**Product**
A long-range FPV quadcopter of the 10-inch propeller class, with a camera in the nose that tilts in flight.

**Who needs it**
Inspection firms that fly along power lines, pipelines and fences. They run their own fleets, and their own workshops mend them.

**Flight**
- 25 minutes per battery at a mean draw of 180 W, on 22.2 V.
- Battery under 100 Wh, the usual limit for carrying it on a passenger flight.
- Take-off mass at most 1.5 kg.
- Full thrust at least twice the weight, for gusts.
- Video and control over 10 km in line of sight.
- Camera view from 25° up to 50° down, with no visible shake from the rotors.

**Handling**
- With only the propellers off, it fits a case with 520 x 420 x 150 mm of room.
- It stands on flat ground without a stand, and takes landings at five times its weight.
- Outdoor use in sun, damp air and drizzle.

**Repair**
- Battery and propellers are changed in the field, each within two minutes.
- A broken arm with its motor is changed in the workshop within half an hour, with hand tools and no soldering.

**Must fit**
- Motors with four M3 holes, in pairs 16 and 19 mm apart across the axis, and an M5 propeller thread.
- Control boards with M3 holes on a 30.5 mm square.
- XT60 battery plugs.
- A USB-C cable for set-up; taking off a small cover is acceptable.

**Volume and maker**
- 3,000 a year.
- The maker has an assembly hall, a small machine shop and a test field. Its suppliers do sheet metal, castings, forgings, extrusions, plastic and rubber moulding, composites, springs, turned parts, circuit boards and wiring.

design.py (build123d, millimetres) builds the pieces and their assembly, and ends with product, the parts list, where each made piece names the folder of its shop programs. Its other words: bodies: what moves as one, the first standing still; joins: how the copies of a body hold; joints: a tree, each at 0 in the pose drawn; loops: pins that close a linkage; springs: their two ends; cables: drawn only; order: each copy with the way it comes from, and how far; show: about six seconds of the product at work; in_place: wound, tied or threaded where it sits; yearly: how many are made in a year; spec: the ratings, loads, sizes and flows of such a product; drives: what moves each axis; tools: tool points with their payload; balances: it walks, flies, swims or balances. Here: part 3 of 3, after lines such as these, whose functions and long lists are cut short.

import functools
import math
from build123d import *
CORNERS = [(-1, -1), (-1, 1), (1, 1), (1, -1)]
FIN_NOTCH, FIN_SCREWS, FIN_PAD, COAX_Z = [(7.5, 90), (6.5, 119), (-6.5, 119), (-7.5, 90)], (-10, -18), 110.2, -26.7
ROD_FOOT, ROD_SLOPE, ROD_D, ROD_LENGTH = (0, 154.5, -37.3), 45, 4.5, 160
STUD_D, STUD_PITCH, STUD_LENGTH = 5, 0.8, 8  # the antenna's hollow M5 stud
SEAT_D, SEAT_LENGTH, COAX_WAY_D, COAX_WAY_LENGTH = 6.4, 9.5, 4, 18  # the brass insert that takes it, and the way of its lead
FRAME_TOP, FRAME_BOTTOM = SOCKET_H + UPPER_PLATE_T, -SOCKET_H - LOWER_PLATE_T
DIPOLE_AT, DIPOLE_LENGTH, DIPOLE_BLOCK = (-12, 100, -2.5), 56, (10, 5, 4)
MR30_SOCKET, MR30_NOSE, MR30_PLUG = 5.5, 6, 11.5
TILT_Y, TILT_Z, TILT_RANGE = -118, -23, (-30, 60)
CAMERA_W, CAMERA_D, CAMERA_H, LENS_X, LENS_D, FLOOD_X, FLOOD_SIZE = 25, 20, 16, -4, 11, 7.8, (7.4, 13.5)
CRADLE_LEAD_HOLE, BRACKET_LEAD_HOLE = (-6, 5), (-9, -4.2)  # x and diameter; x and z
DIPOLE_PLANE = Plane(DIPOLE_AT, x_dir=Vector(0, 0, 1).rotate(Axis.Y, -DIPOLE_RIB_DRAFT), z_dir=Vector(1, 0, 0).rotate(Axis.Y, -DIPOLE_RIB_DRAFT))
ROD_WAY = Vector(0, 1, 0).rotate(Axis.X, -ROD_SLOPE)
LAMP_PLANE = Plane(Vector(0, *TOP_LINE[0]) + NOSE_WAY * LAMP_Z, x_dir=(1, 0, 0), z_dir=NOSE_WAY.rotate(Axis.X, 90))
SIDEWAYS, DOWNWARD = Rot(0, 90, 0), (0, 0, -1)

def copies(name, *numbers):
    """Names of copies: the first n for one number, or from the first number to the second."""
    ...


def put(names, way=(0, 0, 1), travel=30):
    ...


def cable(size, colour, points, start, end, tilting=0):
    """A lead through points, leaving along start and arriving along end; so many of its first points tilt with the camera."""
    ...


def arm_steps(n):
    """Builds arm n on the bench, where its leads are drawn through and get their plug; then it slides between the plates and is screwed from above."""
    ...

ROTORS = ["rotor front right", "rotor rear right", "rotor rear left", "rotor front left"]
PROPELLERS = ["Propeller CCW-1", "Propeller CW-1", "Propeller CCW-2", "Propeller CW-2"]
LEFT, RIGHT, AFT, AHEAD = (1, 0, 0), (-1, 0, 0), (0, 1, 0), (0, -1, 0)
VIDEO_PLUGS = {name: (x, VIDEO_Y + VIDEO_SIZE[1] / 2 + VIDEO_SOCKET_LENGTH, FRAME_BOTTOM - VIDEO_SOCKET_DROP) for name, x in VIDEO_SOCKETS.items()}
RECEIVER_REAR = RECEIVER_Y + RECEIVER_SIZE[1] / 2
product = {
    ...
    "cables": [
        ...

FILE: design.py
        cable(1.4, "black", [*((CRADLE_LEAD_HOLE[0], TILT_Y + CAMERA_D / 2 + back, TILT_Z) for back in (0, 3)),  # its loop takes up the whole tilt
                             (-1.5, -98.5, -24), (5, -97.5, -21), (7, -98, -13.5), (2.5, -99, -7), (-5.5, -97.5, -4.6), *((BRACKET_LEAD_HOLE[0], y, BRACKET_LEAD_HOLE[1]) for y in (-91, -84)),
                             (-8, -72, -3.5), (0, -56, 4), (0, -30, 4.5), (0, -16, 0), (0, -7, -8.5), (2, 4, -10.5), (0, 27, -10), (-0.5, 37, -10.2), (1.5, 42, -12), (5, 42, -16), (6.5, 37, -18), VIDEO_PLUGS["camera"]], AFT, AHEAD, tilting=2),
        cable(1.4, "black", [VIDEO_PLUGS["antenna"], (0, 55, -20), (0, 72, -20), (4, 82, -22), (13, 89, -20), (21, 84, -16), (19, 74, -14), (11, 76, -19), (3, 87, -25.5),  # the rod's lead, with a loop that lets the belly come off
                             (0, 98, COAX_Z), (0, 116, COAX_Z), (0, 137, -24), Vector(ROD_FOOT) - ROD_WAY * (SEAT_LENGTH + 5), Vector(ROD_FOOT) - ROD_WAY * STUD_LENGTH], AFT, ROD_WAY),
        cable(1.1, "grey", [(-6, RECEIVER_REAR, FRAME_BOTTOM - 1), (-14, 68, -11), (-27, 72, -13.5), (-28, 81, -9), (-18, 79, -4), (-11, 84, -2.5),  # the dipole's lead has such a loop too, and meets it square
                            DIPOLE_PLANE.from_local_coords((0, 0, 2.4)) - Vector(0, DIPOLE_BLOCK[1] / 2, 0)], AFT, AFT),
    ],
    "order": [
        {"put": ["Lower plate-1"]}, put(copies("Frame nut", 16), DOWNWARD, 8),
        put(copies("Belly spacer screw, thread lock", 4) + copies("Stack screw, thread lock", 4), travel=40),
        put(copies("Belly spacer", 4) + copies("Stack standoff", 4), DOWNWARD, 40), put("Control receiver-1", DOWNWARD),
        {"group": "upper frame", "steps": [
            {"put": ["Upper plate-1"]}, put(copies("Deck spacer", 4)), put(copies("Deck spacer screw, thread lock", 4), DOWNWARD), put("Satellite receiver-1")]},
        put(copies("Plate spacer", 2)), put("@upper frame"), put(copies("Frame screw, thread lock", 17, 18)), put(copies("Belly spacer", 5, 6), DOWNWARD, 40),
        *[step for n in range(4) for step in arm_steps(n)],
        {"group": "camera unit", "steps": [
            {"put": ["Camera bracket-1"]}, put(["Tilt servo-1", "Servo horn-1"], AFT), put(copies("Servo screw", 2), LEFT),
            {"group": "camera head", "steps": [{"put": ["Camera cradle-1"]}, put("Camera lead grommet-1", AFT, 8), put(["Camera-1", "Camera lens-1", "Camera lamp-1"], AHEAD)]},
            put("@camera head", AHEAD), put("Tilt link-1", LEFT, 10), put(["Spring spool-2", "Pivot bush-1"], LEFT, 10), put(copies("Link screw", 2), LEFT, 12),
            put("Link nut-1", RIGHT, 10), {"put": ["Link nut-2"], "path": [[-3.2, 0, 0], [0, 15, 0]]}, put("Pivot drum-1", RIGHT, 10), put("Pivot screw, thread lock-2", RIGHT, 12),
            put("Tilt spring-1", LEFT, 10), put("Spring spool-1", LEFT, 10), put("Pivot screw, thread lock-1", LEFT, 12), put(copies("Camera damper", 4), travel=15)]},
        put("@camera unit", DOWNWARD, 60),
        {"group": "flight controller", "steps": [{"put": ["Flight controller-1"]}, put(copies("Stack grommet", 4), travel=10)]},
        put("@flight controller", DOWNWARD, 45), put(copies("Stack spacer", 4), DOWNWARD, 35),  # its leads are plugged now, while it lies open from below
        {"group": "speed controller", "steps": [{"put": ["Speed controller-1"]}, put(copies("Stack grommet", 5, 8), travel=10)]},
        put("@speed controller", DOWNWARD), put(copies("Stack nut", 4), DOWNWARD),  # the nuts only touch the grommets; the five sockets hang on the board's leads
        *[{"put": [f"Motor socket-{n}"], "path": [[0, 0, -2], [side * 25, 0, 0]]} for n, (side, _) in enumerate(CORNERS, 1)],
        *[{"put": [f"Motor plug-{n}"], "path": [[0, end * (MR30_NOSE + 1), 0], [side * 25, 0, 0]]} for n, (side, end) in enumerate(CORNERS, 1)],
        put(copies("Power socket spacer", 2)), put("Power socket-1", AFT, 15), put(copies("Power socket screw, thread lock", 2), DOWNWARD),
        {"put": ["Video transmitter-1"], "path": [[0, 0, -2], [50, 0, 0]]}, put(copies("Video screw, thread lock", 4)),
        {"group": "deck", "steps": [
            {"put": ["Upper shell-1"]}, put("Nose window-1", -LAMP_PLANE.z_dir, 8), put("Status lamp-1", -LAMP_PLANE.z_dir, 8)]},
        put("@deck", travel=60), put(copies("Deck screw, nylon patch", 4)),
        {"group": "belly", "steps": [
            {"put": ["Lower shell-1"]}, put("Panel insert-1", LEFT, 10), put("Panel insert-2", RIGHT, 10),
            {"group": "tail", "steps": [{"put": ["Antenna insert-1"]}, put("Tail bracket-1", -ROD_WAY, 15)]},  # the bracket is moulded round the insert
            put("@tail", AFT), put(copies("Tail screw", 2), AHEAD, 12), put("Rod antenna-1", ROD_WAY, 20), put("Receiver antenna-1", DIPOLE_PLANE.z_dir, 5),
            {"put": ["Service board-1"], "path": [[0, 0, 3.6], [-6, 0, 0], [0, 0, 60]]}, put(copies("Service board screw", 2), travel=60)]},
        put("@belly", DOWNWARD, 70), put(copies("Belly screw, nylon patch", 6), DOWNWARD),
        *[put(name, way, 12) for n, (panel, way) in enumerate((("Side panel left-1", LEFT), ("Side panel right-1", RIGHT)), 1) for name in (panel, f"Panel washer-{n}", f"Panel screw, nylon patch-{n}")],
        put("Battery pad-1"), put("Battery-1"), {"put": copies("Battery strap", 2), "in_place": "threaded"},  # threaded before the deck goes on, and only closed here
        put("Battery plug-1"),
        put(PROPELLERS), put(copies("Propeller nut", 4)),  # each propeller is first checked on a balancing mandrel
    ],
    "show": [
        {"move": {rotor: 360 for rotor in ROTORS}, "seconds": 1.2},
        {"move": {**{rotor: 1440 for rotor in ROTORS}, "tilt servo": TILT_RANGE[1]}, "seconds": 1.6, "steady": True},
        {"move": {**{rotor: 2880 for rotor in ROTORS}, "tilt servo": TILT_RANGE[0]}, "seconds": 2, "steady": True},
        {"move": {**{rotor: 3600 for rotor in ROTORS}, "tilt servo": 0}, "seconds": 1.2, "steady": True},
    ],
    "spec": {"grams": 1250, "volts": 22.2, "watts": 180, "run_hours": 0.42, "use": "outdoor"},
}
